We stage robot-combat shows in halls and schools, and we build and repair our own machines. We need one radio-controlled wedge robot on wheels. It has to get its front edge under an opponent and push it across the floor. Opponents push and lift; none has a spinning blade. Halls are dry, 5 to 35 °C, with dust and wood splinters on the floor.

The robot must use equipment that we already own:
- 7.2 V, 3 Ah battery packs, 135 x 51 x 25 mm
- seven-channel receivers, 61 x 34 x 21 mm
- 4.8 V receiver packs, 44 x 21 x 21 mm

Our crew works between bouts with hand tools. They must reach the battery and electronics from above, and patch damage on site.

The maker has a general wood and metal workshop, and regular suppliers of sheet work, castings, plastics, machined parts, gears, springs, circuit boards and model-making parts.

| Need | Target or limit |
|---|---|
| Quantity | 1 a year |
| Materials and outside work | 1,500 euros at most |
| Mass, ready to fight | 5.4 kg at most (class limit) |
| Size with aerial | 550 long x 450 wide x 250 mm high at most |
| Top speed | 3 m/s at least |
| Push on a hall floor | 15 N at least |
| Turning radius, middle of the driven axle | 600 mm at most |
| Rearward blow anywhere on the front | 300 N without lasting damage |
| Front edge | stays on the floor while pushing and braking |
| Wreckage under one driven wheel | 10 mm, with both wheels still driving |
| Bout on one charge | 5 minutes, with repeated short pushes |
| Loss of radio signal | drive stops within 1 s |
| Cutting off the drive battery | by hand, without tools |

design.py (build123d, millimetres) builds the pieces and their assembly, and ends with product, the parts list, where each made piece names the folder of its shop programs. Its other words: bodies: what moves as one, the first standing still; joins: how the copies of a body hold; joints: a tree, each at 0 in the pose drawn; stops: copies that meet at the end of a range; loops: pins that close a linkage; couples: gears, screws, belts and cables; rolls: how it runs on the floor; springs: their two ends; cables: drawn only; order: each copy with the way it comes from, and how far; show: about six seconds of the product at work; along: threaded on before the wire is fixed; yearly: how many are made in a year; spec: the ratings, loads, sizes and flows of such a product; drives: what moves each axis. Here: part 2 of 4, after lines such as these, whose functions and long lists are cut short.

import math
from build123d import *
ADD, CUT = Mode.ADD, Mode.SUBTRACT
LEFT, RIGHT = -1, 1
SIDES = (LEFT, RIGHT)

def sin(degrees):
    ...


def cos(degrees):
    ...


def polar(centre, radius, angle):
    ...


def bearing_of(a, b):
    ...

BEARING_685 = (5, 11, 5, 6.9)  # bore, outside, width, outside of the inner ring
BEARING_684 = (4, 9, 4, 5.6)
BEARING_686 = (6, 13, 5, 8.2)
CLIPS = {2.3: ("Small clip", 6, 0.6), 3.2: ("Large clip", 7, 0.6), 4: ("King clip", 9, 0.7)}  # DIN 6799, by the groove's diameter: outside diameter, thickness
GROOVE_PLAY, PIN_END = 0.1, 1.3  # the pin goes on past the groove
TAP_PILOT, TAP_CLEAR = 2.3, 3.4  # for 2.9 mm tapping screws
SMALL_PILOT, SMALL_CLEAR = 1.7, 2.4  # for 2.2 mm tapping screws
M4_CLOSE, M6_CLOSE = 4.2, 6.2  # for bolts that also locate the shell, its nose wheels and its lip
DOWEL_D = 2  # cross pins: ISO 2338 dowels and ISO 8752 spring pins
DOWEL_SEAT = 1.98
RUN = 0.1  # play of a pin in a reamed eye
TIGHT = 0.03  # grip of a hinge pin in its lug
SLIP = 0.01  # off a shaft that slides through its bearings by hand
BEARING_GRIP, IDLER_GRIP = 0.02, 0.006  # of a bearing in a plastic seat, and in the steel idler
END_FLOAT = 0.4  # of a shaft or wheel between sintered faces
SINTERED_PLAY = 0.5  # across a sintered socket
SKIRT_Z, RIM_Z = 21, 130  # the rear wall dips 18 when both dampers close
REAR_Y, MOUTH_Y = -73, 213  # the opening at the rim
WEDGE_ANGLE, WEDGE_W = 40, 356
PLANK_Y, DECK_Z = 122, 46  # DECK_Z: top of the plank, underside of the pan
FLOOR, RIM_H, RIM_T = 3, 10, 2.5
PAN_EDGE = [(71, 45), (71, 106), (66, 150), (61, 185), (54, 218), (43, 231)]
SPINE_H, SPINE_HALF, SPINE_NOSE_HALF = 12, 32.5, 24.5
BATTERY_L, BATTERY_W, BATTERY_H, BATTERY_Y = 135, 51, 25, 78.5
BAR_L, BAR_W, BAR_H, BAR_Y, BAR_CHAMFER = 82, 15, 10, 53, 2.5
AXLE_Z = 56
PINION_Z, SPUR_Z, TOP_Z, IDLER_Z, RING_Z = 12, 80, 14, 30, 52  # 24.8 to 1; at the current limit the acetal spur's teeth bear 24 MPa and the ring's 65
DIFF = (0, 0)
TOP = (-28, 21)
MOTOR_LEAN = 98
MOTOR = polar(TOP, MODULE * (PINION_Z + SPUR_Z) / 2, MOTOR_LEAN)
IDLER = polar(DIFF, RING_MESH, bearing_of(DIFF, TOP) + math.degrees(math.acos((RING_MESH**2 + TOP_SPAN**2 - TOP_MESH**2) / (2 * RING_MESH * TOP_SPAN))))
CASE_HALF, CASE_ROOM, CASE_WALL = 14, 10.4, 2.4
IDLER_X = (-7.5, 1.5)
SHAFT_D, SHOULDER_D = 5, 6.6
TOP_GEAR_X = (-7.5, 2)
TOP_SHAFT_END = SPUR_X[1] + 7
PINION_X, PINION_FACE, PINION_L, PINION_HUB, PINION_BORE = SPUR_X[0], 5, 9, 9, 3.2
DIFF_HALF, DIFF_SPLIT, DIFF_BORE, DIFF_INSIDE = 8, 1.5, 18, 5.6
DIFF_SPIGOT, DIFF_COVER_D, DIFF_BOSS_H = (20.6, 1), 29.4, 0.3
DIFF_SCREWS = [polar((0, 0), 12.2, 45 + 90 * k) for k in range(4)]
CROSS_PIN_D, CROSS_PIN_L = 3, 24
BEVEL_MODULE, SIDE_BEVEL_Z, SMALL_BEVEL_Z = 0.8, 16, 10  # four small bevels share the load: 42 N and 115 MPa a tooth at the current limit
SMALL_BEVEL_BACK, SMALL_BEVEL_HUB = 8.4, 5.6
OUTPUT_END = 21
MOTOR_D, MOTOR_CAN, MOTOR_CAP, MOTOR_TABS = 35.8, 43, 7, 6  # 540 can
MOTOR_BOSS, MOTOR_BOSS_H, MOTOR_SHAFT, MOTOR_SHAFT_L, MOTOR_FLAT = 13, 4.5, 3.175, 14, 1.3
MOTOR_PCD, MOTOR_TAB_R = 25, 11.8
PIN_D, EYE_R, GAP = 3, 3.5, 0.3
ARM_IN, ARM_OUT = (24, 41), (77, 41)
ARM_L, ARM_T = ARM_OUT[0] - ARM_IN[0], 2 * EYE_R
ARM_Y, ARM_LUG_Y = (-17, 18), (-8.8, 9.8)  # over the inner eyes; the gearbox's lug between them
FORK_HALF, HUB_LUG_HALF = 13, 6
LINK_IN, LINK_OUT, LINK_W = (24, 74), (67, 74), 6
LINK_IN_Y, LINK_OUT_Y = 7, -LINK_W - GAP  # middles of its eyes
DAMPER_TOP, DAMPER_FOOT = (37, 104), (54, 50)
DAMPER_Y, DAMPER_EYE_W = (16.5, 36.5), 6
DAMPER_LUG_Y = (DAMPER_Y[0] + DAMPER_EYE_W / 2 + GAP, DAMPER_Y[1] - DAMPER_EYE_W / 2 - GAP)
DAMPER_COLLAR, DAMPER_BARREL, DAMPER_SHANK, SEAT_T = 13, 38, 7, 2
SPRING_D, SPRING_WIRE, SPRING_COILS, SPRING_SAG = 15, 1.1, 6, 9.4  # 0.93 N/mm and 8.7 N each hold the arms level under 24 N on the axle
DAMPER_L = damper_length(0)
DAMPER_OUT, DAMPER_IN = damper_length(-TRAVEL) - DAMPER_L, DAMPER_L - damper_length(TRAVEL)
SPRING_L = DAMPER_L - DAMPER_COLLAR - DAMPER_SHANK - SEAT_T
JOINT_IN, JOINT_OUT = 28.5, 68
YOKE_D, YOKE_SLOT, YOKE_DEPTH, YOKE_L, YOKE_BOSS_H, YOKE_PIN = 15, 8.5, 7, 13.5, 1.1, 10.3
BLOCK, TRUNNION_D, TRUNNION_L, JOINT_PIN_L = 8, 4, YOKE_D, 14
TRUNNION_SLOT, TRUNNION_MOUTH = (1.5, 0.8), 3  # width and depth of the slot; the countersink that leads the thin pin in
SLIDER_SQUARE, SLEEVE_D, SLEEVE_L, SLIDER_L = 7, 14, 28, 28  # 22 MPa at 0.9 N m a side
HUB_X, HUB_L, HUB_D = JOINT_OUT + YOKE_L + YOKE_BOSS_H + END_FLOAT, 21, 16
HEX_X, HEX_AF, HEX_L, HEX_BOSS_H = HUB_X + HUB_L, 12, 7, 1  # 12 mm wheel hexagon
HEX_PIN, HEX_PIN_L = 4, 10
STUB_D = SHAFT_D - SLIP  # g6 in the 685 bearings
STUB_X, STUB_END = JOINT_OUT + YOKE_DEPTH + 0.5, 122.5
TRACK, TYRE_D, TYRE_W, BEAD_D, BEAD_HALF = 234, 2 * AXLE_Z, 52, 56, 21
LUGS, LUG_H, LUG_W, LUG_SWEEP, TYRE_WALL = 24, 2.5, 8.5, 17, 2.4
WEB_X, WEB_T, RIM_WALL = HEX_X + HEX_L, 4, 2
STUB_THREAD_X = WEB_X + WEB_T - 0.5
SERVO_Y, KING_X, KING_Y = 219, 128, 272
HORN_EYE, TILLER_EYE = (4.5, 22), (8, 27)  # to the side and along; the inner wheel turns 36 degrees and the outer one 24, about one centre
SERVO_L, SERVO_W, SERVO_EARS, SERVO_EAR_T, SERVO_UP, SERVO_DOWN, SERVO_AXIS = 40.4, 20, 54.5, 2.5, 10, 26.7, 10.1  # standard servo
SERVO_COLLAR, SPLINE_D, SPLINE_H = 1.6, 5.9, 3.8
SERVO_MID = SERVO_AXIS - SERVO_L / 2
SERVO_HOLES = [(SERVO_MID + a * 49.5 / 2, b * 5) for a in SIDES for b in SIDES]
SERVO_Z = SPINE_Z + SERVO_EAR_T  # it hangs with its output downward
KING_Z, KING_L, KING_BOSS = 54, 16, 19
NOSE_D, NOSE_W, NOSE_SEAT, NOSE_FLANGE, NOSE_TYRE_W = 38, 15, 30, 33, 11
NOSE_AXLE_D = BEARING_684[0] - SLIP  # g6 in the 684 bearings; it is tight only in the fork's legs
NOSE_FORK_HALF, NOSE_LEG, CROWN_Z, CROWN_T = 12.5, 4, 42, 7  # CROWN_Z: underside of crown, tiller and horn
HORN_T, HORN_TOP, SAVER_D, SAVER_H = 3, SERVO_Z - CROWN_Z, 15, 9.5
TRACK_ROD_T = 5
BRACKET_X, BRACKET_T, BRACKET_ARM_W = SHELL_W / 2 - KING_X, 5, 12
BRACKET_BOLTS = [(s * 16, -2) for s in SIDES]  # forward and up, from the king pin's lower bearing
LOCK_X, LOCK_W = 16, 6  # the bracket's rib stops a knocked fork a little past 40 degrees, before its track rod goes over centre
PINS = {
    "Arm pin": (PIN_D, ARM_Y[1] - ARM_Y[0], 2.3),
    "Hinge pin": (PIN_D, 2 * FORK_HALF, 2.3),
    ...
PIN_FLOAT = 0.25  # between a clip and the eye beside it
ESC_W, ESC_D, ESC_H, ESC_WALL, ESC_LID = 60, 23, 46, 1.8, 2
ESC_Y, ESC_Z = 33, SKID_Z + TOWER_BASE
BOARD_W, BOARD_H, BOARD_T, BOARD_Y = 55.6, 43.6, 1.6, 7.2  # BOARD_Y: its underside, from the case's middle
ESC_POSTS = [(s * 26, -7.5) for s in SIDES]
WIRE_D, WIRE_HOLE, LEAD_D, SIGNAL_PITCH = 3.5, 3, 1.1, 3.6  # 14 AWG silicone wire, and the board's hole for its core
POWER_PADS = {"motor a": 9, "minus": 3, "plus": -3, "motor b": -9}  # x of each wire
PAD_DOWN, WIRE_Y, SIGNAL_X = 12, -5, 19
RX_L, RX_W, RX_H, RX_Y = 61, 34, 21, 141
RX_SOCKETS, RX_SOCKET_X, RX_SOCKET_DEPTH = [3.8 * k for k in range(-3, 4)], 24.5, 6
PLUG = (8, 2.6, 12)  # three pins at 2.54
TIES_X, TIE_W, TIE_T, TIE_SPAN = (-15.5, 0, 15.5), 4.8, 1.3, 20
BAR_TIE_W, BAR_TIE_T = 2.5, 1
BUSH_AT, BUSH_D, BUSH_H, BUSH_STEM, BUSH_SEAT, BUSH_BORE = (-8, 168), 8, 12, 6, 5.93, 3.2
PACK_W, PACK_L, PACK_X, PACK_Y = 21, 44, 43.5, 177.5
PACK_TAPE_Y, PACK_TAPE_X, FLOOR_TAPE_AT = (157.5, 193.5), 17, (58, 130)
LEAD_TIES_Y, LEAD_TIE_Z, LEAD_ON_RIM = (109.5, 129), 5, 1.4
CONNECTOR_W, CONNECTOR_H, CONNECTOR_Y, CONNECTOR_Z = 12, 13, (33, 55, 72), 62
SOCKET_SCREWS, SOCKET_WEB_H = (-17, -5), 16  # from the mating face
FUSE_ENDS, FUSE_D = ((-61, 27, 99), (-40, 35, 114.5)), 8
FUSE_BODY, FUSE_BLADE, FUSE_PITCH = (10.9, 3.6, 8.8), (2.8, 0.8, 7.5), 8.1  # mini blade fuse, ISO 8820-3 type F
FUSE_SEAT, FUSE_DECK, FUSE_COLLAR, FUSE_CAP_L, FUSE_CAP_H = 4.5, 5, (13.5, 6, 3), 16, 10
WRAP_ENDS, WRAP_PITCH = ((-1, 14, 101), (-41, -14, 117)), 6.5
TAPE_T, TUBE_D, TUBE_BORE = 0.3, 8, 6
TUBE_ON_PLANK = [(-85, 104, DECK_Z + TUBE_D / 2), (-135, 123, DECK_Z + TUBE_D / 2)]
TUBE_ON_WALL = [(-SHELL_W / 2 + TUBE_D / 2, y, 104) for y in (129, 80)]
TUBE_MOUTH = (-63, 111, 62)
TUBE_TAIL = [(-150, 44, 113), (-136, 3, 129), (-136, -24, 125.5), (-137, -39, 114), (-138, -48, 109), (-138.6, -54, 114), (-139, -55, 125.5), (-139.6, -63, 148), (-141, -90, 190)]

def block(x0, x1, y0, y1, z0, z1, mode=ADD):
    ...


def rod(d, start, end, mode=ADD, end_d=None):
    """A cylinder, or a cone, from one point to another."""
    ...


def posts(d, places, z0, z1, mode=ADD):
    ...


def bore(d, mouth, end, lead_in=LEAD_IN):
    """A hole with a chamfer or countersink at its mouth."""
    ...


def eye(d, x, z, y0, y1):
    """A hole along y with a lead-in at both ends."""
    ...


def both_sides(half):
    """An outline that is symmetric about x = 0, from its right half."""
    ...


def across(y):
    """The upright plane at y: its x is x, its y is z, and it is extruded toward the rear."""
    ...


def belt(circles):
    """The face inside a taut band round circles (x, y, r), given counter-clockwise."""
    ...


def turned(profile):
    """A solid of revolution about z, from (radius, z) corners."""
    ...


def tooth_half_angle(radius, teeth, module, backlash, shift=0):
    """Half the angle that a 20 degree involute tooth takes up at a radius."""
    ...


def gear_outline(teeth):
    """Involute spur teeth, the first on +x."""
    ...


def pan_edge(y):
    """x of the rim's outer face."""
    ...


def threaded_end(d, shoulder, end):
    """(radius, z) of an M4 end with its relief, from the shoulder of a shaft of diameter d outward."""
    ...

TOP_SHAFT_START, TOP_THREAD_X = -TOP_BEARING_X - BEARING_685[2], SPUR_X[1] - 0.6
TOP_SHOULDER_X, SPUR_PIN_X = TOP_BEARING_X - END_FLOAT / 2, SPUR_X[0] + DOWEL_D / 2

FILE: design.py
def make_top_shaft():
    r, shoulder = SHAFT_D / 2, SHOULDER_D / 2
    with BuildPart() as shaft:
        add(turned([(0, TOP_SHAFT_START), (r - 0.3, TOP_SHAFT_START), (r, TOP_SHAFT_START + 0.3), (r, -TOP_SHOULDER_X), (shoulder, -TOP_SHOULDER_X), (shoulder, TOP_SHOULDER_X),
                    (r, TOP_SHOULDER_X), *threaded_end(SHAFT_D, TOP_THREAD_X, TOP_SHAFT_END), (0, TOP_SHAFT_END)]))
        extrude(Pos(0, 0, TOP_GEAR_X[0]) * gear_outline(TOP_Z), amount=TOP_GEAR_X[1] - TOP_GEAR_X[0], dir=(0, 0, 1))
        rod(DOWEL_SEAT, (-r, 0, SPUR_PIN_X), (r, 0, SPUR_PIN_X), CUT)
    return shaft.part


IDLER_T = IDLER_X[1] - IDLER_X[0]


def bearing_pair(bearing, length, grip):
    """Cuts a seat from each end of a hub that runs from z = 0 to length."""
    posts(bearing[1] - 1.5, [(0, 0)], 0, length, CUT)
    bore(bearing[1] - grip, (0, 0, 0), (0, 0, bearing[2]), 0.3)
    bore(bearing[1] - grip, (0, 0, length), (0, 0, length - bearing[2]), 0.3)


def make_idler():
    with BuildPart() as idler:
        extrude(gear_outline(IDLER_Z), amount=IDLER_T, dir=(0, 0, 1))
        bearing_pair(BEARING_684, IDLER_T, IDLER_GRIP)
    return idler.part


DIFF_TAP_DEPTH, DIFF_DRILL_DEPTH = 5, 6.2
DIFF_JOURNAL = SHAFT_D + RUN
CROSS_SLOT = (CROSS_PIN_L + CROSS_PIN_D + 0.1, CROSS_PIN_D + 0.1)


def make_diff_case():
    with BuildPart() as case:
        extrude(Pos(0, 0, -DIFF_HALF) * gear_outline(RING_Z), amount=DIFF_HALF + DIFF_SPLIT, dir=(0, 0, 1))
        posts(DIFF_SPIGOT[0] - 0.05, [(0, 0)], DIFF_SPLIT, DIFF_SPLIT + DIFF_SPIGOT[1])
        posts(SHOULDER_D, [(0, 0)], -DIFF_HALF - DIFF_BOSS_H, -DIFF_HALF)
        posts(DIFF_BORE, [(0, 0)], -DIFF_INSIDE, DIFF_HALF, CUT)
        posts(DIFF_JOURNAL, [(0, 0)], -DIFF_HALF - 1, 0, CUT)
        with BuildSketch(Plane.XY.offset(-CROSS_PIN_D / 2)):  # the cross pin drops in here
            SlotOverall(*CROSS_SLOT)
            SlotOverall(*CROSS_SLOT, rotation=90)
        extrude(amount=DIFF_HALF, mode=CUT)
        posts(1.6, DIFF_SCREWS, DIFF_SPLIT - DIFF_DRILL_DEPTH, DIFF_SPLIT, CUT)
        posts(2, DIFF_SCREWS, DIFF_SPLIT - DIFF_TAP_DEPTH, DIFF_SPLIT, CUT)  # M2
    return case.part


def make_diff_cover():
    with BuildPart() as cover:
        add(turned([(DIFF_JOURNAL / 2, DIFF_INSIDE), (DIFF_BORE / 2, DIFF_INSIDE), (DIFF_BORE / 2, DIFF_SPLIT + DIFF_SPIGOT[1] + 0.1), (DIFF_SPIGOT[0] / 2, DIFF_SPLIT + DIFF_SPIGOT[1] + 0.1),
                    (DIFF_SPIGOT[0] / 2, DIFF_SPLIT), (DIFF_COVER_D / 2, DIFF_SPLIT), (DIFF_COVER_D / 2, DIFF_HALF), (SHOULDER_D / 2, DIFF_HALF),
                    (SHOULDER_D / 2, DIFF_HALF + DIFF_BOSS_H), (DIFF_JOURNAL / 2, DIFF_HALF + DIFF_BOSS_H)]))
        posts(SMALL_CLEAR, DIFF_SCREWS, DIFF_SPLIT, DIFF_HALF, CUT)
    return cover.part


def make_cross_pin():
    """Four arms in one piece, across z."""
    with BuildPart() as cross:
        for arm in (Vector(CROSS_PIN_L / 2, 0, 0), Vector(0, CROSS_PIN_L / 2, 0)):
            rod(CROSS_PIN_D, -arm, arm)
        Box(CROSS_PIN_D + 1, CROSS_PIN_D + 1, CROSS_PIN_D + 0.4)
    return cross.part


def bevel_gear(teeth, mate, back, back_d):
    """A straight bevel gear about z; the apex of its pitch cone is the origin."""
    cone = math.degrees(math.atan2(teeth, mate))
    pitch_r, height = BEVEL_MODULE * teeth / 2, BEVEL_MODULE * mate / 2
    virtual, inner = teeth / cos(cone), 0.68
    back_r = BEVEL_MODULE * virtual / 2
    on_back = lambda rise: (pitch_r + rise * cos(cone), height - rise * sin(cone))
    root = on_back(-1.15 * BEVEL_MODULE)
    rises = [k * BEVEL_MODULE for k in (-1.4, -0.5, 0, 0.4, 0.75)]
    flank = [(rise, (back_r + rise) * sin(tooth_half_angle(back_r + rise, virtual, BEVEL_MODULE, 0.12))) for rise in rises]
    heel = [Vector(on_back(rise)[0], s * w, on_back(rise)[1]) for s in SIDES for rise, w in flank[::s]]
    tooth = Solid.make_loft([Wire.make_polygon([p * f for p in heel]) for f in (0.99, inner + 0.01)])
    with BuildPart(mode=Mode.PRIVATE) as gear:
        add(turned([(0, root[1] * inner), (root[0] * inner, root[1] * inner), root, (back_d / 2, root[1] + 0.4), (back_d / 2, back), (0, back)]))
        add([tooth.rotate(Axis.Z, 360 * k / teeth, transform=True) for k in range(teeth)])
    return gear.part


OUTPUT_PIN_X = JOINT_IN - YOKE_PIN


def make_side_bevel():
    with BuildPart() as gear:
        add(bevel_gear(SIDE_BEVEL_Z, SMALL_BEVEL_Z, DIFF_INSIDE - 0.1, 10))
        posts(SHAFT_D - SLIP, [(0, 0)], DIFF_INSIDE - 0.2, OUTPUT_END)  # g6
        chamfer(gear.edges().group_by(Axis.Z)[-1], 0.3)
        rod(DOWEL_D, (0, -SHAFT_D, OUTPUT_PIN_X), (0, SHAFT_D, OUTPUT_PIN_X), CUT)
    return gear.part


def make_small_bevel():
    with BuildPart() as gear:
        add(bevel_gear(SMALL_BEVEL_Z, SIDE_BEVEL_Z, SMALL_BEVEL_BACK, SMALL_BEVEL_HUB))
        posts(CROSS_PIN_D + 0.05, [(0, 0)], 0, SMALL_BEVEL_BACK, CUT)
    return gear.part


def make_motor():
    with BuildPart() as motor:
        posts(MOTOR_D, [(0, 0)], -MOTOR_CAN, 0)
        fillet(motor.edges().group_by(Axis.Z)[-1], 0.9)
        back = -MOTOR_CAN - MOTOR_CAP
        posts(MOTOR_D - 1, [(0, 0)], back, -MOTOR_CAN)  # end bell
        chamfer(motor.edges().group_by(Axis.Z)[0], 1.5)
        posts(MOTOR_BOSS, [(0, 0)], back - 3, MOTOR_BOSS_H)
        posts(MOTOR_SHAFT + 0.04, [(0, 0)], -12, MOTOR_BOSS_H, CUT)
        posts(3, [(s * MOTOR_PCD / 2, 0) for s in SIDES], -4, 0, CUT)  # M3, through the can's face
        for s in SIDES:
            block(-1.8, 1.8, s * (MOTOR_TAB_R - 0.2), s * (MOTOR_TAB_R + 0.2), back - MOTOR_TABS, back)  # terminals
            block(-6, 6, s * (MOTOR_D / 2 - 2), s * MOTOR_D, -MOTOR_CAN + 0.5, -MOTOR_CAN + 2.5, CUT)  # cooling slots
    return motor.part


def make_motor_shaft():
    with BuildPart() as shaft:
        posts(MOTOR_SHAFT, [(0, 0)], -11.9, MOTOR_SHAFT_L)
        chamfer(shaft.edges().group_by(Axis.Z)[-1], 0.2)
        block(MOTOR_FLAT, 3, -2, 2, MOTOR_SHAFT_L - 7, MOTOR_SHAFT_L, CUT)
    return shaft.part


# ================================================================ half shafts, hubs and wheels
def fork_end(pin_d, length):
    """One half of a universal joint: the origin is the joint's centre, the pin lies along x, the body at -z."""
    with BuildPart(mode=Mode.PRIVATE) as fork:
        with BuildSketch(Plane.YZ):
            Circle(BLOCK / 2)
            Polygon(*both_sides([(YOKE_D / 2, -length), (YOKE_D / 2, -YOKE_DEPTH), (BLOCK / 2, -YOKE_DEPTH + 1), (BLOCK / 2, 0)]), align=None)
        extrude(amount=YOKE_D, both=True)
        Cylinder(YOKE_D / 2, 4 * length, mode=Mode.INTERSECT)
        block(-YOKE_SLOT / 2, YOKE_SLOT / 2, -YOKE_D, YOKE_D, -YOKE_DEPTH, BLOCK, CUT)
        with BuildSketch(Plane.XZ):  # leads the block in between the ears
            Polygon(*both_sides([(YOKE_SLOT / 2, BLOCK / 2 - 1), (YOKE_SLOT / 2 + 0.6, BLOCK / 2)]), align=None)
        extrude(amount=YOKE_D, both=True, mode=CUT)
        for s in SIDES:
            bore(pin_d + RUN, (s * YOKE_D / 2, 0, 0), (0, 0, 0), 0.6)
    return fork.part


def make_yoke():
    with BuildPart() as yoke:
        add(fork_end(TRUNNION_D, YOKE_L))
        posts(BEARING_685[3] + 0.3, [(0, 0)], -YOKE_L - YOKE_BOSS_H, -YOKE_L)
        posts(SHAFT_D + 0.02, [(0, 0)], -YOKE_L - YOKE_BOSS_H, -YOKE_DEPTH, CUT)
        rod(DOWEL_D, (0, -YOKE_D, -YOKE_PIN), (0, YOKE_D, -YOKE_PIN), CUT)
    return yoke.part


def make_shaft_sleeve():
    with BuildPart() as sleeve:
        add(fork_end(DOWEL_D, YOKE_DEPTH + 3))
        rod(YOKE_D, (0, 0, -YOKE_DEPTH - 3), (0, 0, -YOKE_DEPTH - 6), end_d=SLEEVE_D)
        posts(SLEEVE_D, [(0, 0)], -SLEEVE_L, -YOKE_DEPTH - 6)
        half = (SLIDER_SQUARE + SINTERED_PLAY) / 2
        block(-half, half, -half, half, -SLEEVE_L, -YOKE_DEPTH - 2, CUT)
        posts(4, [(0, 0)], -SLEEVE_L, -YOKE_DEPTH, CUT)  # lets air and powder out
    return sleeve.part


def make_shaft_slider():
    with BuildPart() as slider:
        add(fork_end(DOWEL_D, YOKE_DEPTH + 2.5))
        half = SLIDER_SQUARE / 2
        block(-half, half, -half, half, -SLIDER_L, -YOKE_DEPTH - 1)
        chamfer(slider.edges().group_by(Axis.Z)[0], 0.6)
    return slider.part


def make_joint_block():
    with BuildPart() as joint:
        Box(BLOCK, BLOCK, BLOCK)
        bore(TRUNNION_D + 0.02, (BLOCK / 2, 0, 0), (-BLOCK / 2, 0, 0))
        bore(DOWEL_SEAT, (0, BLOCK / 2, 0), (0, -BLOCK / 2, 0))
    return joint.part


def make_trunnion():
    """Pushed in flush with the yoke and turned by its slot, it offers its countersunk hole to the thin pin."""
    width, depth = TRUNNION_SLOT
    with BuildPart() as pin:
        Cylinder(TRUNNION_D / 2, TRUNNION_L)
        chamfer(pin.edges().filter_by(GeomType.CIRCLE), 0.3)
        bore(DOWEL_D + RUN, (TRUNNION_D / 2, 0, 0), (-TRUNNION_D, 0, 0), (TRUNNION_MOUTH - DOWEL_D - RUN) / 2)
        block(-TRUNNION_D, TRUNNION_D, -width / 2, width / 2, TRUNNION_L / 2 - depth, TRUNNION_L / 2, CUT)
    return pin.part


STUB_L, STUB_SHOULDER = STUB_END - STUB_X, STUB_THREAD_X - STUB_X
STUB_PINS = ((JOINT_OUT + YOKE_PIN - STUB_X, DOWEL_D), (HEX_X + HEX_PIN - STUB_X, DOWEL_D + 0.02))


def make_stub_axle():
    with BuildPart() as axle:
        add(turned([(0, 0), (STUB_D / 2 - 0.3, 0), (STUB_D / 2, 0.3), *threaded_end(STUB_D, STUB_SHOULDER, STUB_L), (0, STUB_L)]))
        for z, d in STUB_PINS:
            rod(d, (0, -SHAFT_D, z), (0, SHAFT_D, z), CUT)
    return axle.part


def make_wheel_hex():
    with BuildPart() as hexagon:
        with BuildSketch(Plane.XY.offset(HEX_BOSS_H)):
            RegularPolygon(HEX_AF / 2, 6, major_radius=False)
        extrude(amount=HEX_L - HEX_BOSS_H)
        posts(BEARING_685[3], [(0, 0)], 0, HEX_BOSS_H)
        posts(SHAFT_D + 0.02, [(0, 0)], 0, HEX_L, CUT)
        rod(DOWEL_SEAT, (0, -HEX_AF, HEX_PIN), (0, HEX_AF, HEX_PIN), CUT)
    return hexagon.part


HUB_PINS = [(x - HUB_X, z - AXLE_Z, half) for (x, z), half in ((ARM_OUT, HUB_LUG_HALF), (LINK_OUT, LINK_W / 2))]


def make_hub_carrier():
    """The stub axle runs along x, from the barrel's inner face."""
    (low_x, low_z, _), (high_x, high_z, _) = HUB_PINS
    with BuildPart() as hub:
        rod(HUB_D, (0, 0, 0), (HUB_L, 0, 0))
        with BuildSketch(across(HUB_LUG_HALF)):
            add(belt([(low_x, low_z, EYE_R + 0.3), (6, -10, 4)]))
            Polygon((0, -12), (9, -12.5), (15, -4), (0, -4), align=None)
        extrude(amount=2 * HUB_LUG_HALF)
        with BuildSketch(across(LINK_W / 2)):
            add(belt([(high_x, high_z, EYE_R + 0.3), (3, 12, 3)]))
            Polygon((0, 4), (14, 4), (5, 14), (0, 13), align=None)
        extrude(amount=LINK_W)
        rod(BEARING_685[1] - 2, (0, 0, 0), (HUB_L, 0, 0), CUT)
        bore(BEARING_685[1] - BEARING_GRIP, (0, 0, 0), (BEARING_685[2], 0, 0))
        bore(BEARING_685[1] - BEARING_GRIP, (HUB_L, 0, 0), (HUB_L - BEARING_685[2], 0, 0))
        for x, z, half in HUB_PINS:
            eye(PIN_D - TIGHT, x, z, -half, half)
    return hub.part


def make_rim():
    """About z, with the tyre's middle at the origin and the outer side at +z."""
    seat, web = BEAD_D / 2, WEB_X - TRACK / 2
    with BuildPart() as rim:
        lip = [(seat, BEAD_HALF), (seat + 2.5, BEAD_HALF), (seat + 2.5, BEAD_HALF + 1.5), (seat - RIM_WALL + 1, BEAD_HALF + 1.5), (seat - RIM_WALL, BEAD_HALF)]
        add(turned([*lip, *[(r, -z) for r, z in reversed(lip)]]))
        add(turned([(0, web - 5.5), (9, web - 5.5), (11, web), (seat - 1, web + 6), (seat - 1, web + 8.5), (10, web + WEB_T), (0, web + WEB_T)]))
        with BuildSketch(Plane.XY.offset(web)):
            RegularPolygon(HEX_AF / 2 + 0.15, 6, major_radius=False)
        extrude(amount=-6, mode=CUT)
        posts(SHAFT_D + 0.3, [(0, 0)], web, web + WEB_T, CUT)
        posts(9, [polar((0, 0), 18.5, 60 * k) for k in range(6)], web - 2, web + 10, CUT)
        rod(2.5, (seat - 4, 0, -10), (seat + 1, 0, -10), CUT)  # lets the tyre breathe
    return rim.part


def tyre_section(crown, side, corner):
    """A solid of revolution with a crowned tread, round shoulders and bulging walls."""
    with BuildPart(mode=Mode.PRIVATE) as body:
        with BuildSketch(Plane.XZ) as section:
            with BuildLine():
                shoulder, bead = (crown - 4, side - 3), (BEAD_D / 2 + 2.6, side - 4.5)
                ThreePointArc((shoulder[0], -shoulder[1]), (crown, 0), shoulder)
                for s in SIDES:
                    ThreePointArc((shoulder[0], s * shoulder[1]), ((shoulder[0] + bead[0]) / 2, s * side), (bead[0], s * bead[1]))
                Line(bead, (bead[0], -bead[1]))
            make_face()
            fillet(section.vertices().group_by(Axis.X)[-1], corner)
        revolve(axis=Axis.Z)
    return body.part


def make_tyre():
    crown, seat, side = TYRE_D / 2, BEAD_D / 2, TYRE_W / 2
    with BuildPart(mode=Mode.PRIVATE) as lug:
        with BuildSketch(Plane.YZ.offset(crown - 10)):
            Polygon(*[(s * LUG_SWEEP / 2 + w * LUG_W / 2, z) for s, w, z in ((1, -1, 0.6), (1, 1, 0.6), (-1, 1, side + 1), (-1, -1, side + 1))], align=None)
        extrude(amount=11)
        add(tyre_section(crown, side, 7), mode=Mode.INTERSECT)
    with BuildPart() as tyre:
        add(tyre_section(crown - LUG_H, side - 0.8, 7))
        halves = (lug.part, lug.part.mirror(Plane.XY))
        add([halves[k % 2].rotate(Axis.Z, 180 * k / LUGS, transform=True) for k in range(2 * LUGS)])  # chevrons, staggered from side to side
        add(tyre_section(crown - LUG_H - TYRE_WALL, side - 0.8 - TYRE_WALL, 5), mode=CUT)
        for s in SIDES:  # beads
            add(turned([(seat, s * BEAD_HALF), (seat + 4.5, s * BEAD_HALF), (seat + 4.5, s * (BEAD_HALF - 4)), (seat, s * (BEAD_HALF - 4))]))
    return tyre.part


# ================================================================ suspension
ARM_DAMPER = (DAMPER_FOOT[0] - ARM_IN[0], DAMPER_FOOT[1] - ARM_IN[1])


def make_right_arm():
    """The inner hinge lies on y."""
    x, z = ARM_DAMPER
    crotch = EYE_R + 2
    with BuildPart() as arm:
        with BuildSketch(Plane.XY.offset(-ARM_T / 2)):
            Polygon((0, ARM_Y[0]), (8, ARM_Y[0]), (ARM_L - 6, -FORK_HALF), (ARM_L, -FORK_HALF), (ARM_L, FORK_HALF), (ARM_L - 7, FORK_HALF), (x + 4, DAMPER_LUG_Y[1]),
                    (x - 4, DAMPER_LUG_Y[1]), (x - 10, ARM_Y[1]), (0, ARM_Y[1]), align=None)
        extrude(amount=ARM_T)
        rod(ARM_T, (0, ARM_Y[0], 0), (0, ARM_Y[1], 0))
        rod(ARM_T, (ARM_L, -FORK_HALF, 0), (ARM_L, FORK_HALF, 0))
        block(-crotch, crotch, ARM_LUG_Y[0] - GAP, ARM_LUG_Y[1] + GAP, -ARM_T, ARM_T, CUT)
        block(ARM_L - crotch, ARM_L + crotch, -HUB_LUG_HALF - GAP, HUB_LUG_HALF + GAP, -ARM_T, ARM_T, CUT)
        with BuildSketch(Plane.XY.offset(-1)) as pockets:  # a diagonal rib between two pockets
            Polygon((9, -13.5), (40, -10.4), (9, 11), align=None)
            Polygon((14, 12), (43.5, -8.5), (43.5, 9), (37, 14.5), (14, 14.5), align=None)
            fillet(pockets.vertices(), 1)
        extrude(amount=ARM_T, mode=CUT)
        with BuildSketch(across(DAMPER_LUG_Y[1])):
            add(belt([(x, z, EYE_R), (x, 1, EYE_R + 0.4)]))
        extrude(amount=DAMPER_LUG_Y[1] - DAMPER_LUG_Y[0])
        eye(PIN_D - TIGHT, x, z, *DAMPER_LUG_Y)
        eye(PIN_D + RUN, 0, 0, *ARM_Y)
        eye(PIN_D + RUN, ARM_L, 0, -FORK_HALF, FORK_HALF)
    return arm.part


def make_left_arm():
    with BuildPart() as arm:
        add(mirror(make_right_arm(), Plane.YZ, mode=Mode.PRIVATE))
    return arm.part


LINK_L = LINK_OUT[0] - LINK_IN[0]
LINK_EYES = [(0, LINK_IN_Y), (LINK_L, LINK_OUT_Y)]


def make_camber_link():
    with BuildPart() as link:
        path = [(0, LINK_IN_Y), (8, LINK_IN_Y), (LINK_L - 7, LINK_OUT_Y), (LINK_L, LINK_OUT_Y)]
        with BuildSketch():
            Polygon(*[(x, y - LINK_W / 2) for x, y in path], *[(x, y + LINK_W / 2) for x, y in reversed(path)], align=None)
        extrude(amount=LINK_W / 2, both=True)
        chamfer(link.edges().filter_by(Plane.XY).filter_by(lambda e: 1 < e.center().X < LINK_L - 1), 1)
        for x, y in LINK_EYES:
            rod(2 * EYE_R, (x, y - LINK_W / 2, 0), (x, y + LINK_W / 2, 0))
            eye(PIN_D + RUN, x, 0, y - LINK_W / 2, y + LINK_W / 2)
    return link.part


PISTON_T, DAMPER_GUIDE = 3, 4
PISTON_AT = DAMPER_BARREL - DAMPER_GUIDE - DAMPER_OUT  # its underside, below the upper eye


def make_damper_body():
    """Hangs from its eye at the origin."""
    with BuildPart() as body:
        add(turned([(0, -4.6), (5, -4.6), (7, -6), (7, -DAMPER_COLLAR + 2), (7.7, -DAMPER_COLLAR + 2), (7.7, -DAMPER_COLLAR), (6, -DAMPER_COLLAR),
                    (6, -DAMPER_BARREL + 3), (4.5, -DAMPER_BARREL), (0, -DAMPER_BARREL)]))
        rod(2 * EYE_R, (0, -DAMPER_EYE_W / 2, 0), (0, DAMPER_EYE_W / 2, 0))
        block(-2.8, 2.8, -2.6, 2.6, -5, 0)
        rod(PIN_D + RUN, (0, -DAMPER_EYE_W, 0), (0, DAMPER_EYE_W, 0), CUT)
        posts(9, [(0, 0)], -DAMPER_BARREL + DAMPER_GUIDE, -PISTON_AT + PISTON_T + DAMPER_IN, CUT)
        posts(3.06, [(0, 0)], -DAMPER_BARREL, -PISTON_AT, CUT)
    return body.part


def make_damper_rod():
    """Stands on its eye at the origin."""
    with BuildPart() as piston_rod:
        rod(2 * EYE_R, (0, -DAMPER_EYE_W / 2, 0), (0, DAMPER_EYE_W / 2, 0))
        posts(5.6, [(0, 0)], 0, DAMPER_SHANK)
        posts(3, [(0, 0)], DAMPER_SHANK, DAMPER_L - PISTON_AT)
        posts(8.9, [(0, 0)], DAMPER_L - PISTON_AT, DAMPER_L - PISTON_AT + PISTON_T)
        rod(PIN_D + RUN, (0, -DAMPER_EYE_W, 0), (0, DAMPER_EYE_W, 0), CUT)
    return piston_rod.part


def make_spring():
    with BuildPart() as spring:
        posts(SPRING_D, [(0, 0)], 0, SPRING_L)
        posts(SPRING_D - 2 * SPRING_WIRE, [(0, 0)], 0, SPRING_L, CUT)
    return spring.part


def make_spring_seat():
    """Slotted, to click over the rod; its spigot centres the spring, which stays pressed at full droop and so locks it."""
    with BuildPart() as seat:
        posts(SPRING_D + 0.4, [(0, 0)], 0, SEAT_T)
        rod(SPRING_D - 2 * SPRING_WIRE - 0.3, (0, 0, SEAT_T), (0, 0, SEAT_T + 1), end_d=SPRING_D - 2 * SPRING_WIRE - 1.3)
        posts(3.2, [(0, 0)], 0, SEAT_T + 1, CUT)
        block(-SPRING_D, 0, -1.4, 1.4, 0, SEAT_T + 1, CUT)
    return seat.part


def pin_profile(name):
    """(radius, z) of a hinge pin from its middle to one end."""
    d, grip, groove = PINS[name]
    a = grip / 2 + PIN_FLOAT
    b = a + CLIPS[groove][2] + GROOVE_PLAY
    end = b + PIN_END
    return [(d / 2, a), (groove / 2, a), (groove / 2, b), (d / 2, b), (d / 2, end - 0.3), (d / 2 - 0.3, end), (0, end)]


def hinge_pin(name):
    half = pin_profile(name)
    with BuildPart() as pin:
        add(turned([*half, *[(r, -z) for r, z in reversed(half)]]))
    return pin.part


def make_arm_pin():
    return hinge_pin("Arm pin")


def make_hinge_pin():
    return hinge_pin("Hinge pin")


def make_link_pin():
    return hinge_pin("Link pin")


def make_steering_pin():
    return hinge_pin("Steering pin")


def make_king_pin():
    return hinge_pin("King pin")


def make_nose_axle():
    return hinge_pin("Nose axle")


# ================================================================ steering
def make_servo():
    """Its output stands on z; the longer end of the case lies at -x."""
    with BuildPart() as case:
        with BuildSketch(Plane.XY.offset(-SERVO_DOWN)):
            with Locations((SERVO_MID, 0)):
                RectangleRounded(SERVO_L, SERVO_W, 1.5)
        extrude(amount=SERVO_DOWN + SERVO_UP)
        fillet(case.edges().group_by(Axis.Z)[0], 1)
        with BuildSketch():
            with Locations((SERVO_MID, 0)):
                RectangleRounded(SERVO_EARS, SERVO_W - 0.4, 1.6)
            with Locations(*SERVO_HOLES):
                Circle(2.2, mode=CUT)
        extrude(amount=SERVO_EAR_T)
        posts(13, [(0, 0)], SERVO_UP, SERVO_UP + SERVO_COLLAR)
        posts(SPLINE_D + 0.1, [(0, 0)], SERVO_UP - 6, SERVO_UP + SERVO_COLLAR, CUT)
    return case.part


def make_servo_output():
    with BuildPart() as output:
        posts(SPLINE_D, [(0, 0)], SERVO_UP - 5.9, SERVO_UP + SERVO_COLLAR + SPLINE_H)  # 25-tooth spline
    return output.part


def make_servo_horn():
    """A servo saver: its arm points along x, and slips under a sprung ring when a wheel is knocked."""
    low = SERVO_UP + SERVO_COLLAR + 0.4
    eyes = [(HORN_EYE[1], s * HORN_EYE[0]) for s in SIDES]
    with BuildPart() as horn:
        extrude(Pos(0, 0, HORN_TOP - HORN_T) * belt([(0, 0, SAVER_D / 2 - 1), *[(*at, EYE_R) for at in eyes]]), amount=HORN_T, dir=(0, 0, 1))
        posts(SAVER_D, [(0, 0)], low, low + SAVER_H)
        posts(SPLINE_D, [(0, 0)], low, SERVO_UP + SERVO_COLLAR + SPLINE_H, CUT)
        posts(5.4, [(0, 0)], low + SAVER_H, low + SAVER_H + 1.5)  # head of its screw
        posts(PIN_D - TIGHT, eyes, low, HORN_TOP, CUT)  # sold smaller and reamed for the pins at assembly
    return horn.part


def track_rod_ends(s):
    """(x, y) of its pins in the horn and in the tiller."""
    return (s * HORN_EYE[0], SERVO_Y + HORN_EYE[1]), (s * (KING_X - TILLER_EYE[0]), KING_Y - TILLER_EYE[1])


TRACK_ROD_EYES = [(0, 0), (math.dist(*track_rod_ends(RIGHT)), 0)]


def make_steering_link():
    with BuildPart() as link:
        with BuildSketch():
            with Locations(*TRACK_ROD_EYES):
                Circle(EYE_R)
            Rectangle(TRACK_ROD_EYES[1][0], TRACK_ROD_T, align=(Align.MIN, Align.CENTER))
        extrude(amount=TRACK_ROD_T)
        for x, y in TRACK_ROD_EYES:
            bore(PIN_D + RUN, (x, y, 0), (x, y, TRACK_ROD_T), 0.3)
    return link.part


def make_nose_bracket():
    """The king pin stands on z and the wall lies at +x; one piece serves both sides."""
    face = BRACKET_X - BRACKET_T
    with BuildPart() as bracket:
        with BuildSketch(Plane.YZ.offset(face)):
            add(belt([(*BRACKET_BOLTS[0], 7), (0, -18, 7), (*BRACKET_BOLTS[1], 7), (0, KING_L - 6, 7)]))
            with Locations(*BRACKET_BOLTS):
                Circle(M4_CLOSE / 2 + 0.1, mode=CUT)
        extrude(amount=BRACKET_T)
        block(0, face, -BRACKET_ARM_W / 2, BRACKET_ARM_W / 2, 0, KING_L)
        posts(KING_BOSS, [(0, 0)], 0, KING_L)
        with BuildSketch(across(LOCK_W / 2)):
            Polygon((LOCK_X, 0), (LOCK_X, CROWN_Z - KING_Z - 1), (face, -22), (face, 0), align=None)
        extrude(amount=LOCK_W)
        bearing_pair(BEARING_686, KING_L, BEARING_GRIP)
    return bracket.part


FORK_CROWN, FORK_TOP = (z - NOSE_D / 2 for z in (CROWN_Z, KING_Z))
FORK_EYES = [(s * TILLER_EYE[0], -TILLER_EYE[1]) for s in SIDES]  # the inner one is used

def make_nose_fork():
    """The wheel's axle lies on x, the king pin on z; tiller and nose meet the bracket's rib at either lock."""
    inside = NOSE_FORK_HALF - NOSE_LEG
    with BuildPart() as fork:
        with BuildSketch(Plane.YZ):
            Circle(5)
            Polygon((-5, 0), (5, 0), (8, FORK_CROWN + CROWN_T), (-8, FORK_CROWN + CROWN_T), align=None)
        extrude(amount=NOSE_FORK_HALF, both=True)
        block(-inside, inside, -10, 10, -6, FORK_CROWN, CUT)
        with BuildSketch(Plane.XY.offset(FORK_CROWN)):
            add(belt([(0, 0, 6.5), *[(*at, EYE_R) for at in FORK_EYES]]))
            add(belt([(0, 0, 6.5), (6.2, LOCK_X, EYE_R), (-6.2, LOCK_X, EYE_R)]))
        extrude(amount=HORN_T)
        posts(14, [(0, 0)], FORK_CROWN, FORK_TOP - 0.8)  # 12 deep: 16 MPa under a side load of 47 N on the tyre
        posts(BEARING_686[3] + 0.3, [(0, 0)], FORK_CROWN, FORK_TOP)
        for s in SIDES:
            rod(BEARING_684[3] + 0.6, (s * (NOSE_W + END_FLOAT) / 2, 0, 0), (s * inside, 0, 0))
        bore(NOSE_AXLE_D - TIGHT, (NOSE_FORK_HALF, 0, 0), (-NOSE_FORK_HALF, 0, 0), 0.3)
        bore(BEARING_686[0] - TIGHT, (0, 0, FORK_TOP), (0, 0, FORK_CROWN), 0.3)
        for x, y in FORK_EYES:
            bore(PIN_D - TIGHT, (x, y, FORK_CROWN), (x, y, FORK_CROWN + HORN_T), 0.3)
    return fork.part


NOSE_LIP = (NOSE_W - NOSE_TYRE_W) / 2


def make_nose_wheel():
    seat, flange = NOSE_SEAT / 2, NOSE_FLANGE / 2
    with BuildPart() as wheel:
        add(turned([(0, 0), (flange, 0), (flange, NOSE_LIP), (seat, NOSE_LIP), (seat, NOSE_W - NOSE_LIP), (flange, NOSE_W - NOSE_LIP), (flange, NOSE_W), (0, NOSE_W)]))
        bearing_pair(BEARING_684, NOSE_W, BEARING_GRIP)
    return wheel.part


def make_nose_tyre():
    with BuildPart() as tyre:
        Cylinder(NOSE_D / 2, NOSE_TYRE_W)
        fillet(tyre.edges().filter_by(GeomType.CIRCLE), 2.4)
        Cylinder(NOSE_SEAT / 2, NOSE_TYRE_W, mode=CUT)
    return tyre.part


# ================================================================ electrics
def make_battery():
    with BuildPart() as battery:
        Box(BATTERY_L, BATTERY_W, BATTERY_H)
        fillet(battery.edges().filter_by(Axis.X), 8)
        fillet(battery.faces().filter_by(Axis.X).edges(), 2)
    return battery.part


def make_controller_case():
    x, y = ESC_W / 2 - ESC_WALL, ESC_D / 2 - ESC_WALL
    with BuildPart() as case:
        with BuildSketch():
            RectangleRounded(ESC_W, ESC_D, 2)
        extrude(amount=ESC_H)
        block(-x, x, -y, y, ESC_WALL, ESC_H, CUT)
        for s in SIDES:  # the board slides down between two rails at each end
            block(s * (x - 1.6), s * x, BOARD_Y + SINTERED_PLAY / 2, y, ESC_WALL, ESC_H)
            block(s * (x - 1.6), s * x, BOARD_Y - BOARD_T - 1.75, BOARD_Y - BOARD_T - SINTERED_PLAY / 2, ESC_WALL, ESC_H)
        posts(5.6, ESC_POSTS, ESC_WALL, ESC_H)
        posts(SMALL_PILOT, ESC_POSTS, ESC_H - 7, ESC_H, CUT)
        with Locations(*[(6 * k, -1.5, 0) for k in range(-3, 4)]):  # air comes in from below
            Box(2.5, 10, 3 * ESC_WALL, mode=CUT)
    return case.part


LAMP_AT = (-19, BOARD_Y - BOARD_T - 2)


def make_controller_lid():
    with BuildPart() as lid:
        with BuildSketch():
            RectangleRounded(ESC_W, ESC_D, 2)
        extrude(amount=ESC_LID)
        chamfer(lid.edges().group_by(Axis.Z)[-1], 0.6)
        for s in SIDES:  # tongues that locate it in the case
            block(-20, 20, s * (ESC_D / 2 - ESC_WALL - SINTERED_PLAY / 2), s * (ESC_D / 2 - ESC_WALL - 1.5), -1.5, 0)
        posts(SMALL_CLEAR, ESC_POSTS, 0, ESC_LID, CUT)
        posts(WIRE_D + 0.2, [(x, WIRE_Y) for x in POWER_PADS.values()], 0, ESC_LID, CUT)  # snug, so that the lid takes a tug on the leads
        posts(3, [LAMP_AT], 0, ESC_LID, CUT)
        block(SIGNAL_X - 2.5, SIGNAL_X + 2.5, -1.2, 1.2, 0, ESC_LID, CUT)
        with Locations(*[(4 * k, 3, ESC_LID / 2) for k in range(-3, 4)]):
            Box(1.6, 5, ESC_LID, mode=CUT)
    return lid.part


# wire holes in the board, from its middle: x to the right, y up
BOARD_PADS = {name: (x, BOARD_H / 2 - PAD_DOWN) for name, x in POWER_PADS.items()}
BOARD_SIGNAL = (SIGNAL_X, BOARD_H / 2 - 5)


def make_controller_board():
    with BuildPart() as board:
        block(-BOARD_W / 2, BOARD_W / 2, -BOARD_H / 2, BOARD_H / 2, 0, BOARD_T)
        posts(WIRE_HOLE, BOARD_PADS.values(), 0, BOARD_T, CUT)
    return board.part


def make_receiver():
    with BuildPart() as receiver:
        block(-RX_L / 2, RX_L / 2, -RX_W / 2, RX_W / 2, 0, RX_H)
        fillet(receiver.edges().filter_by(Axis.Z), 1.5)
        block(-RX_L / 2 + 2, RX_SOCKET_X - 6, -RX_W / 2 + 2, RX_W / 2 - 2, RX_H - 0.3, RX_H, CUT)  # label recess
        with Locations(*[(RX_SOCKET_X, y, RX_H) for y in RX_SOCKETS]):
            Box(PLUG[0], PLUG[1] - TIGHT, 2 * RX_SOCKET_DEPTH, mode=CUT)
    return receiver.part


def make_radio_plug():
    with BuildPart() as plug:
        block(-PLUG[0] / 2, PLUG[0] / 2, -PLUG[1] / 2, PLUG[1] / 2, 0, PLUG[2])
        chamfer(plug.edges().filter_by(Axis.Z).group_by(Axis.Y)[0], 0.6)  # keyed
    return plug.part


def cable_tie(loop, width, thick, head_at):
    """A strap drawn tight round the corners (y, z) of a loop, with its head at one of them."""
    with BuildPart() as tie:
        with BuildSketch(Plane.YZ):
            inside = Polygon(*loop, align=None, mode=Mode.PRIVATE)
            offset(inside, thick)
            add(inside, mode=CUT)
        extrude(amount=width / 2, both=True)
        y, z = head_at
        block(-0.75 * width, 0.75 * width, y + thick / 2, y + thick + width, z - width, z + thick / 2)
    return tie.part


def make_receiver_tie():
    return cable_tie(both_sides([(TIE_SPAN, -FLOOR), (TIE_SPAN, 0), (RX_W / 2, RX_H)]), TIE_W, TIE_T, (RX_W / 2 + 0.4, RX_H))


def make_bar_tie():
    y = BAR_W / 2
    return cable_tie([(-y, 0), (y, 0), (y, BAR_H - BAR_CHAMFER), (y - BAR_CHAMFER, BAR_H), (-y, BAR_H)], BAR_TIE_W, BAR_TIE_T, (y, BAR_H - BAR_CHAMFER))


def make_lead_tie():
    """Through the pan's rim, and over the lead that lies on it."""
    top = RIM_H - LEAD_TIE_Z + 2 * LEAD_ON_RIM
    return cable_tie(both_sides([(RIM_T / 2, 0), (1.6, top)]), BAR_TIE_W, BAR_TIE_T, (1.6, top))


BUSH_PROFILE = [(BUSH_STEM / 2 - 0.4, -FLOOR - 1), (BUSH_STEM / 2, -FLOOR - 0.6), (BUSH_STEM / 2, 0), (BUSH_D / 2, 0), (BUSH_D / 2, BUSH_H - 0.6), (BUSH_D / 2 - 0.6, BUSH_H)]


def make_aerial_socket():
    with BuildPart() as socket:
        add(turned([*BUSH_PROFILE, (BUSH_BORE / 2, BUSH_H), (BUSH_BORE / 2, -FLOOR - 1)]))
    return socket.part


def make_radio_pack():
    with BuildPart() as pack:
        Box(PACK_W, PACK_L, PACK_W)
        fillet(pack.edges().filter_by(Axis.Y), 5)
    return pack.part


def make_battery_socket():
    """The mating face lies at y = 0; two screws come up into its foot."""
    foot = DECK_Z + FLOOR - CONNECTOR_Z
    with BuildPart() as socket:
        block(-CONNECTOR_W / 2, CONNECTOR_W / 2, CONNECTOR_Y[0] - CONNECTOR_Y[1], 0, foot, CONNECTOR_H / 2)
        chamfer(socket.edges().filter_by(Axis.Y).group_by(Axis.Z)[-1], 1)
        block(-3, 3, -10, 0, -5, 5, CUT)
        posts(TAP_PILOT, [(0, y) for y in SOCKET_SCREWS], foot, foot + 7.2, CUT)
    return socket.part


def make_battery_plug():
    with BuildPart() as plug:
        block(-CONNECTOR_W / 2 + 0.5, CONNECTOR_W / 2 - 0.5, 0, CONNECTOR_Y[2] - CONNECTOR_Y[1], -CONNECTOR_H / 2, CONNECTOR_H / 2)
        chamfer(plug.edges().filter_by(Axis.Z).group_by(Axis.Y)[-1], 3)
        block(-3 - TIGHT / 2, 3 + TIGHT / 2, -9.5, 0, -5, 5)
    return plug.part


def blades(play, mode):
    with Locations(*[(s * FUSE_PITCH / 2, 0, FUSE_SEAT) for s in SIDES]):
        Box(FUSE_BLADE[0] + 2 * play, FUSE_BLADE[1] - TIGHT * bool(play), FUSE_BLADE[2] + play, align=(Align.CENTER, Align.CENTER, Align.MAX), mode=mode)


def make_fuse_holder():
    """Moulded on its lead, which runs along x; the fuse plugs in from above."""
    end, r = math.dist(*FUSE_ENDS) / 2, FUSE_D / 2
    with BuildPart() as holder:
        add(turned([(0, -end), (2, -end), (r, 4 - end), (r, end - 4), (2, end), (0, end)]), rotation=(0, 90, 0))
        with BuildSketch(Plane.XY.offset(-r + 0.2)):
            RectangleRounded(FUSE_CAP_L, FUSE_D + 0.4, 2)
        extrude(amount=FUSE_DECK + r - 0.2)
        with BuildSketch(Plane.XY.offset(FUSE_DECK)):
            RectangleRounded(*FUSE_COLLAR[:2], 1)
        extrude(amount=FUSE_COLLAR[2])
        with Locations((0, 0, FUSE_SEAT)):
            Box(FUSE_BODY[0] + 0.3, FUSE_BODY[1] + 0.3, FUSE_BODY[2], align=(Align.CENTER, Align.CENTER, Align.MIN), mode=CUT)
        blades(0.1, CUT)
    return holder.part


def make_fuse():
    with BuildPart() as fuse:
        with Locations((0, 0, FUSE_SEAT)):
            Box(*FUSE_BODY, align=(Align.CENTER, Align.CENTER, Align.MIN))
        blades(0, ADD)
    return fuse.part


def make_fuse_cap():
    with BuildPart() as cap:
        with BuildSketch(Plane.XY.offset(FUSE_DECK)):
            RectangleRounded(FUSE_CAP_L, FUSE_D + 0.4, 2)
        extrude(amount=FUSE_CAP_H)
        fillet(cap.edges().group_by(Axis.Z)[-1], 1.5)
        with BuildSketch(Plane.XY.offset(FUSE_DECK)):
            RectangleRounded(FUSE_COLLAR[0] - TIGHT, FUSE_COLLAR[1] - TIGHT, 1)
        extrude(amount=FUSE_CAP_H - 1.4, mode=CUT)
    return cap.part


def make_lead_wrap():
    """Tape wound round the joints of the motor leads, which run along z."""
    length = math.dist(*WRAP_ENDS)
    with BuildPart() as wrap:
        for z, x, wide, high in ((0, 0, 3, 2.6), (0.35, 0.2, 3.2, 3.4), (0.55, 2.4, 7.5, 4.4), (0.8, 3.2, 10, 6), (1, 3.2, 6.5, 3.6)):
            with BuildSketch(Plane.XY.offset(z * length)):
                with Locations((x, 0)):
                    Ellipse(wide, high)
        loft()
        posts(WIRE_D + 0.2, [(0, 0), (WRAP_PITCH, 0)], -1, length + 1, CUT)
    return wrap.part


def tube_path():
    on_plank, on_wall = Edge.make_line(*TUBE_ON_PLANK), Edge.make_line(*TUBE_ON_WALL)
    return Wire([
        Edge.make_spline([Vector(p) for p in (TUBE_MOUTH, (-74, 109, 60.5), TUBE_ON_PLANK[0])], [Vector(-1, 0, 0), on_plank % 0]),
        on_plank,
        Edge.make_spline([Vector(p) for p in (TUBE_ON_PLANK[1], (-142, 130, 62), (-149, 144, 85), (-155, 141, 100), TUBE_ON_WALL[0])], [on_plank % 1, on_wall % 0]),
        on_wall,
        Edge.make_spline([Vector(p) for p in (TUBE_ON_WALL[1], *TUBE_TAIL)], [on_wall % 1, Vector(0, -0.6, 0.8)])])


def make_aerial_tube():
    path = tube_path()
    with BuildPart() as tube:
        with BuildSketch(Plane(path @ 0, z_dir=path % 0)):
            Circle(TUBE_D / 2)
            Circle(TUBE_BORE / 2, mode=CUT)
        sweep(path=path)
    return tube.part


def tape_over_tube(outline, through, heading):
    """A patch of tape on z = 0 that rises over the tube, which runs through a point at a heading."""
    r = TUBE_D / 2
    with BuildPart() as tape:
        with BuildSketch(Plane((*through, 0), x_dir=(-sin(heading), cos(heading), 0), z_dir=(cos(heading), sin(heading), 0))):
            Rectangle(160, TAPE_T, align=(Align.CENTER, Align.MIN))
            for grow, mode in ((TAPE_T, ADD), (0, CUT)):
                add(belt([(0, r, r + grow), (-7, -0.5, 0.5 + grow), (7, -0.5, 0.5 + grow)]), mode=mode)
        extrude(amount=60, both=True)
        with BuildSketch():
            Polygon(*outline, align=None)
        extrude(amount=2 * TUBE_D, mode=Mode.INTERSECT)
    return tape.part


def make_plank_tape():
    return tape_over_tube([(-47, -24), (-2, -24), (-2, 30), (-20, 31), (-47, 40)], (0, 0), bearing_of(*TUBE_ON_PLANK))


def make_wall_tape():
    length = math.dist(*TUBE_ON_WALL)
    return tape_over_tube([(0, -16), (length, -16), (length, 16), (0, 16)], (0, 0), 0)


def tape_section(path):
    """Corners of a strip of tape whose sticky side follows a path of (x, z) from left to right."""
    ways = [bearing_of(a, b) for a, b in zip(path, path[1:])]
    back = [polar(p, TAPE_T / cos((a - b) / 2), (a + b) / 2 + 90) for p, a, b in zip(path, ways[:1] + ways, ways + ways[-1:])]
    return [*path, *reversed(back)]


def make_pack_tape():
    """From the spine over the radio pack, and down the outside of the rim; its origin is the pan's."""
    left, right, top = PACK_X - PACK_W / 2, PACK_X + PACK_W / 2, FLOOR + PACK_W
    with BuildPart() as tape:
        for y in (PACK_TAPE_Y[0], PAN_EDGE[3][1], PACK_TAPE_Y[1]):
            with BuildSketch(across(y)):
                Polygon(*tape_section([(PACK_TAPE_X, SPINE_H), (SPINE_HALF - 1, SPINE_H), (left, top - 3), (left + 3, top), (right - 3, top), (right, top - 3),
                                       (pan_edge(y), RIM_H), (pan_edge(y), 0.5)]), align=None)
        loft(ruled=True)
    return tape.part


EDGE_TAPE_Y = (PAN_EDGE[1][1] + PAN_EDGE[2][1]) / 2


def make_edge_tape():
    """Folded over the pan's rim, whose outer face is x = 0."""
    with BuildPart() as tape:
        with BuildSketch(Plane.XZ):
            Polygon(*tape_section([(-15, FLOOR), (-9, FLOOR), (-RIM_T, RIM_H), (0, RIM_H), (0, 1)]), align=None)
        extrude(amount=13, both=True)
    return tape.part


def make_floor_tape():
    with BuildPart() as tape:
        with BuildSketch():
            Polygon((-6, -11), (8, -10), (5.5, 11), (-7, 10), align=None)
        extrude(amount=TAPE_T)
    return tape.part


# ================================================================ standard parts
def cross_recess(top, size):
    for x, y in ((size, size / 4), (size / 4, size)):
        block(-x / 2, x / 2, -y / 2, y / 2, top - size / 2.4, top, CUT)


def make_pan_screw(d, length, head, height, pointed=False):
    tip = [(0.1 * d, -length), (d / 2, 0.8 * d - length)] if pointed else [(0.38 * d, -length), (d / 2, 0.12 * d - length)]
    with BuildPart() as screw:
        add(turned([(0, -length), *tip, (d / 2, 0), (head / 2, 0), (head / 2, 0.5 * height), (0.31 * head, height), (0, height)]))
        cross_recess(height, 0.52 * head)
    return screw.part


def make_tapping_screw(d, length):
    return make_pan_screw(d, length, 1.9 * d, 0.83 * d, pointed=True)


def make_wood_screw(d, length):
    with BuildPart() as screw:
        add(turned([(0, -length), (0.04 * d, -length), (d / 2, 1.2 * d - length), (d / 2, -d / 2), (d, 0), (0, 0)]))
        cross_recess(0, d)
    return screw.part


def hexagon(across_flats, z0, z1, mode=ADD):
    with BuildSketch(Plane.XY.offset(z0), mode=Mode.PRIVATE) as outline:
        RegularPolygon(across_flats / 2, 6, major_radius=False)
    extrude(outline.sketch, amount=z1 - z0, mode=mode)


def make_countersunk_screw():
    with BuildPart() as screw:
        add(turned([(0, -35), (1.2, -35), (1.5, -34.7), (1.5, -1.86), (3.36, 0), (0, 0)]))
        hexagon(2, -1.3, 0, CUT)
    return screw.part


def make_cap_screw():
    with BuildPart() as screw:
        add(turned([(0, -6), (1.15, -6), (1.5, -5.64), (1.5, 0), (2.75, 0), (2.75, 2.7), (2.5, 3), (0, 3)]))
        hexagon(2.5, 1.35, 3, CUT)
    return screw.part


def make_set_screw():
    with BuildPart() as screw:
        add(turned([(0, -3), (1.15, -3), (1.5, -2.64), (1.5, 0), (0, 0)]))
        hexagon(1.5, -1.2, 0, CUT)
    return screw.part


def hexagon_head(across_flats, height):
    flat, corner = across_flats / 2, across_flats / 2 / cos(30) + 0.01
    with BuildPart(mode=Mode.PRIVATE) as head:
        hexagon(across_flats, 0, height)
        add(turned([(0, 0), (flat - 0.1, 0), (corner, 0.06 * across_flats), (corner, height - 0.06 * across_flats), (flat - 0.1, height), (0, height)]), mode=Mode.INTERSECT)
    return head.part


def make_bolt():
    with BuildPart() as bolt:
        add(hexagon_head(10, 4))
        add(turned([(0, -25), (2.4, -25), (3, -24.4), (3, 0), (0, 0)]))
    return bolt.part


def make_nut(d, across_flats, height, over_insert=0):
    with BuildPart() as nut:
        add(hexagon_head(across_flats, height))
        if over_insert:
            rod(0.94 * across_flats, (0, 0, height), (0, 0, over_insert), end_d=0.8 * across_flats)
        posts(d, [(0, 0)], 0, max(height, over_insert), CUT)
    return nut.part


def make_ring(inside, outside, height):
    with BuildPart() as ring:
        posts(outside, [(0, 0)], 0, height)
        posts(inside, [(0, 0)], 0, height, CUT)
    return ring.part


def make_inner_ring(bearing):
    return make_ring(bearing[0], bearing[3], bearing[2])


def make_outer_ring(bearing):
    """With balls and shields."""
    _, outside, width, inner = bearing
    race, r = outside / 2 - 0.16 * (outside - bearing[0]), outside / 2
    with BuildPart() as ring:
        add(turned([(inner / 2 + 0.03, 0.3), (race, 0.3), (race, 0), (r, 0), (r, width), (race, width), (race, width - 0.3), (inner / 2 + 0.03, width - 0.3)]))
    return ring.part


def make_dowel(d, length):
    with BuildPart() as pin:
        posts(d, [(0, 0)], 0, length)
        chamfer(pin.edges().filter_by(GeomType.CIRCLE), 0.1 * d)
    return pin.part


def make_spring_pin():
    with BuildPart() as pin:
        posts(DOWEL_D, [(0, 0)], 0, JOINT_PIN_L)
        chamfer(pin.edges().filter_by(GeomType.CIRCLE), 0.2)
        posts(DOWEL_D - 0.8, [(0, 0)], 0, JOINT_PIN_L, CUT)
        block(-0.12, 0.12, -DOWEL_D, 0, 0, JOINT_PIN_L, CUT)
    return pin.part


def make_clip(groove):
    _, outside, thick = CLIPS[groove]
    with BuildPart() as clip:
        add(make_ring(groove, outside, thick))
        block(0, outside, -0.41 * groove, 0.41 * groove, 0, thick, CUT)
    return clip.part


# ================================================================ places
def along_x(x, y, z, way=1, spin=0):
    """The piece's z points along way * x, and its x forward."""
    return Location(Plane((x, y, z), x_dir=(0, 1, 0), z_dir=(way, 0, 0))) * Rot(0, 0, spin)


def along_y(x, y, z, way=1):
    return Location(Plane((x, y, z), x_dir=(1, 0, 0), z_dir=(0, way, 0)))


def along_z(x, y, z, way=1):
    return Location(Plane((x, y, z), x_dir=(1, 0, 0), z_dir=(0, 0, way)))


def in_gearbox(centre, x, way=1, spin=0):
    return along_x(x, centre[0], AXLE_Z + centre[1], way, spin)


def on_axle(s, x, way=1, spin=0):
    """On the rear axle's line at side s; the piece's z points outward."""
    return along_x(s * x, 0, AXLE_Z, s * way, spin)


def meshing(spin, centre, teeth, mate_centre, mate_teeth):
    """How far a gear is turned so that it meshes with one that is turned by spin."""
    line = bearing_of(centre, mate_centre)
    return line + 180 - 180 / mate_teeth - (spin - line) * teeth / mate_teeth


IDLER_SPIN = meshing(0, DIFF, RING_Z, IDLER, IDLER_Z)
TOP_SPIN = meshing(IDLER_SPIN, IDLER, IDLER_Z, TOP, TOP_Z) % (360 / TOP_Z)
PINION_SPIN = meshing(TOP_SPIN, TOP, SPUR_Z, MOTOR, PINION_Z) % (360 / PINION_Z) + 90
MOTOR_PLACE = in_gearbox(MOTOR, CASE_HALF, 1, MOTOR_LEAN - 90)
PINION_PLACE = in_gearbox(MOTOR, PINION_X, 1, PINION_SPIN)
WEDGE_PLACE = Pos(0, MOUTH_Y, RIM_Z) * Rot(-WEDGE_ANGLE, 0, 0)
REAR_PLACE = along_y(0, REAR_Y, SKIRT_Z, -1)
SERVO_PLACE = Location(Plane((0, SERVO_Y, SERVO_Z), x_dir=(0, 1, 0), z_dir=(0, 0, -1)))
BOARD_PLACE = along_y(0, ESC_Y + BOARD_Y, ESC_Z + ESC_WALL + BOARD_H / 2, -1)
FUSE_WAY = (Vector(FUSE_ENDS[1]) - Vector(FUSE_ENDS[0])).normalized()
FUSE_UP = FUSE_WAY.cross(Vector(0, 0, 1)).cross(FUSE_WAY).normalized()
FUSE_PLACE = Location(Plane((Vector(FUSE_ENDS[0]) + Vector(FUSE_ENDS[1])) / 2, x_dir=FUSE_WAY, z_dir=FUSE_UP))
WRAP_WAY = (Vector(WRAP_ENDS[1]) - Vector(WRAP_ENDS[0])).normalized()
WRAP_PLACE = Location(Plane(WRAP_ENDS[0], x_dir=WRAP_WAY.cross(Vector(0, 0, 1)), z_dir=WRAP_WAY))
DAMPERS = [(s, y) for s in SIDES for y in DAMPER_Y]
JOINTS = [(s, x, way) for s in SIDES for x, way in ((JOINT_IN, 1), (JOINT_OUT, -1))]  # way: where the yoke's ears point
TRACK_ROD_Z = CROWN_Z - GAP - TRACK_ROD_T
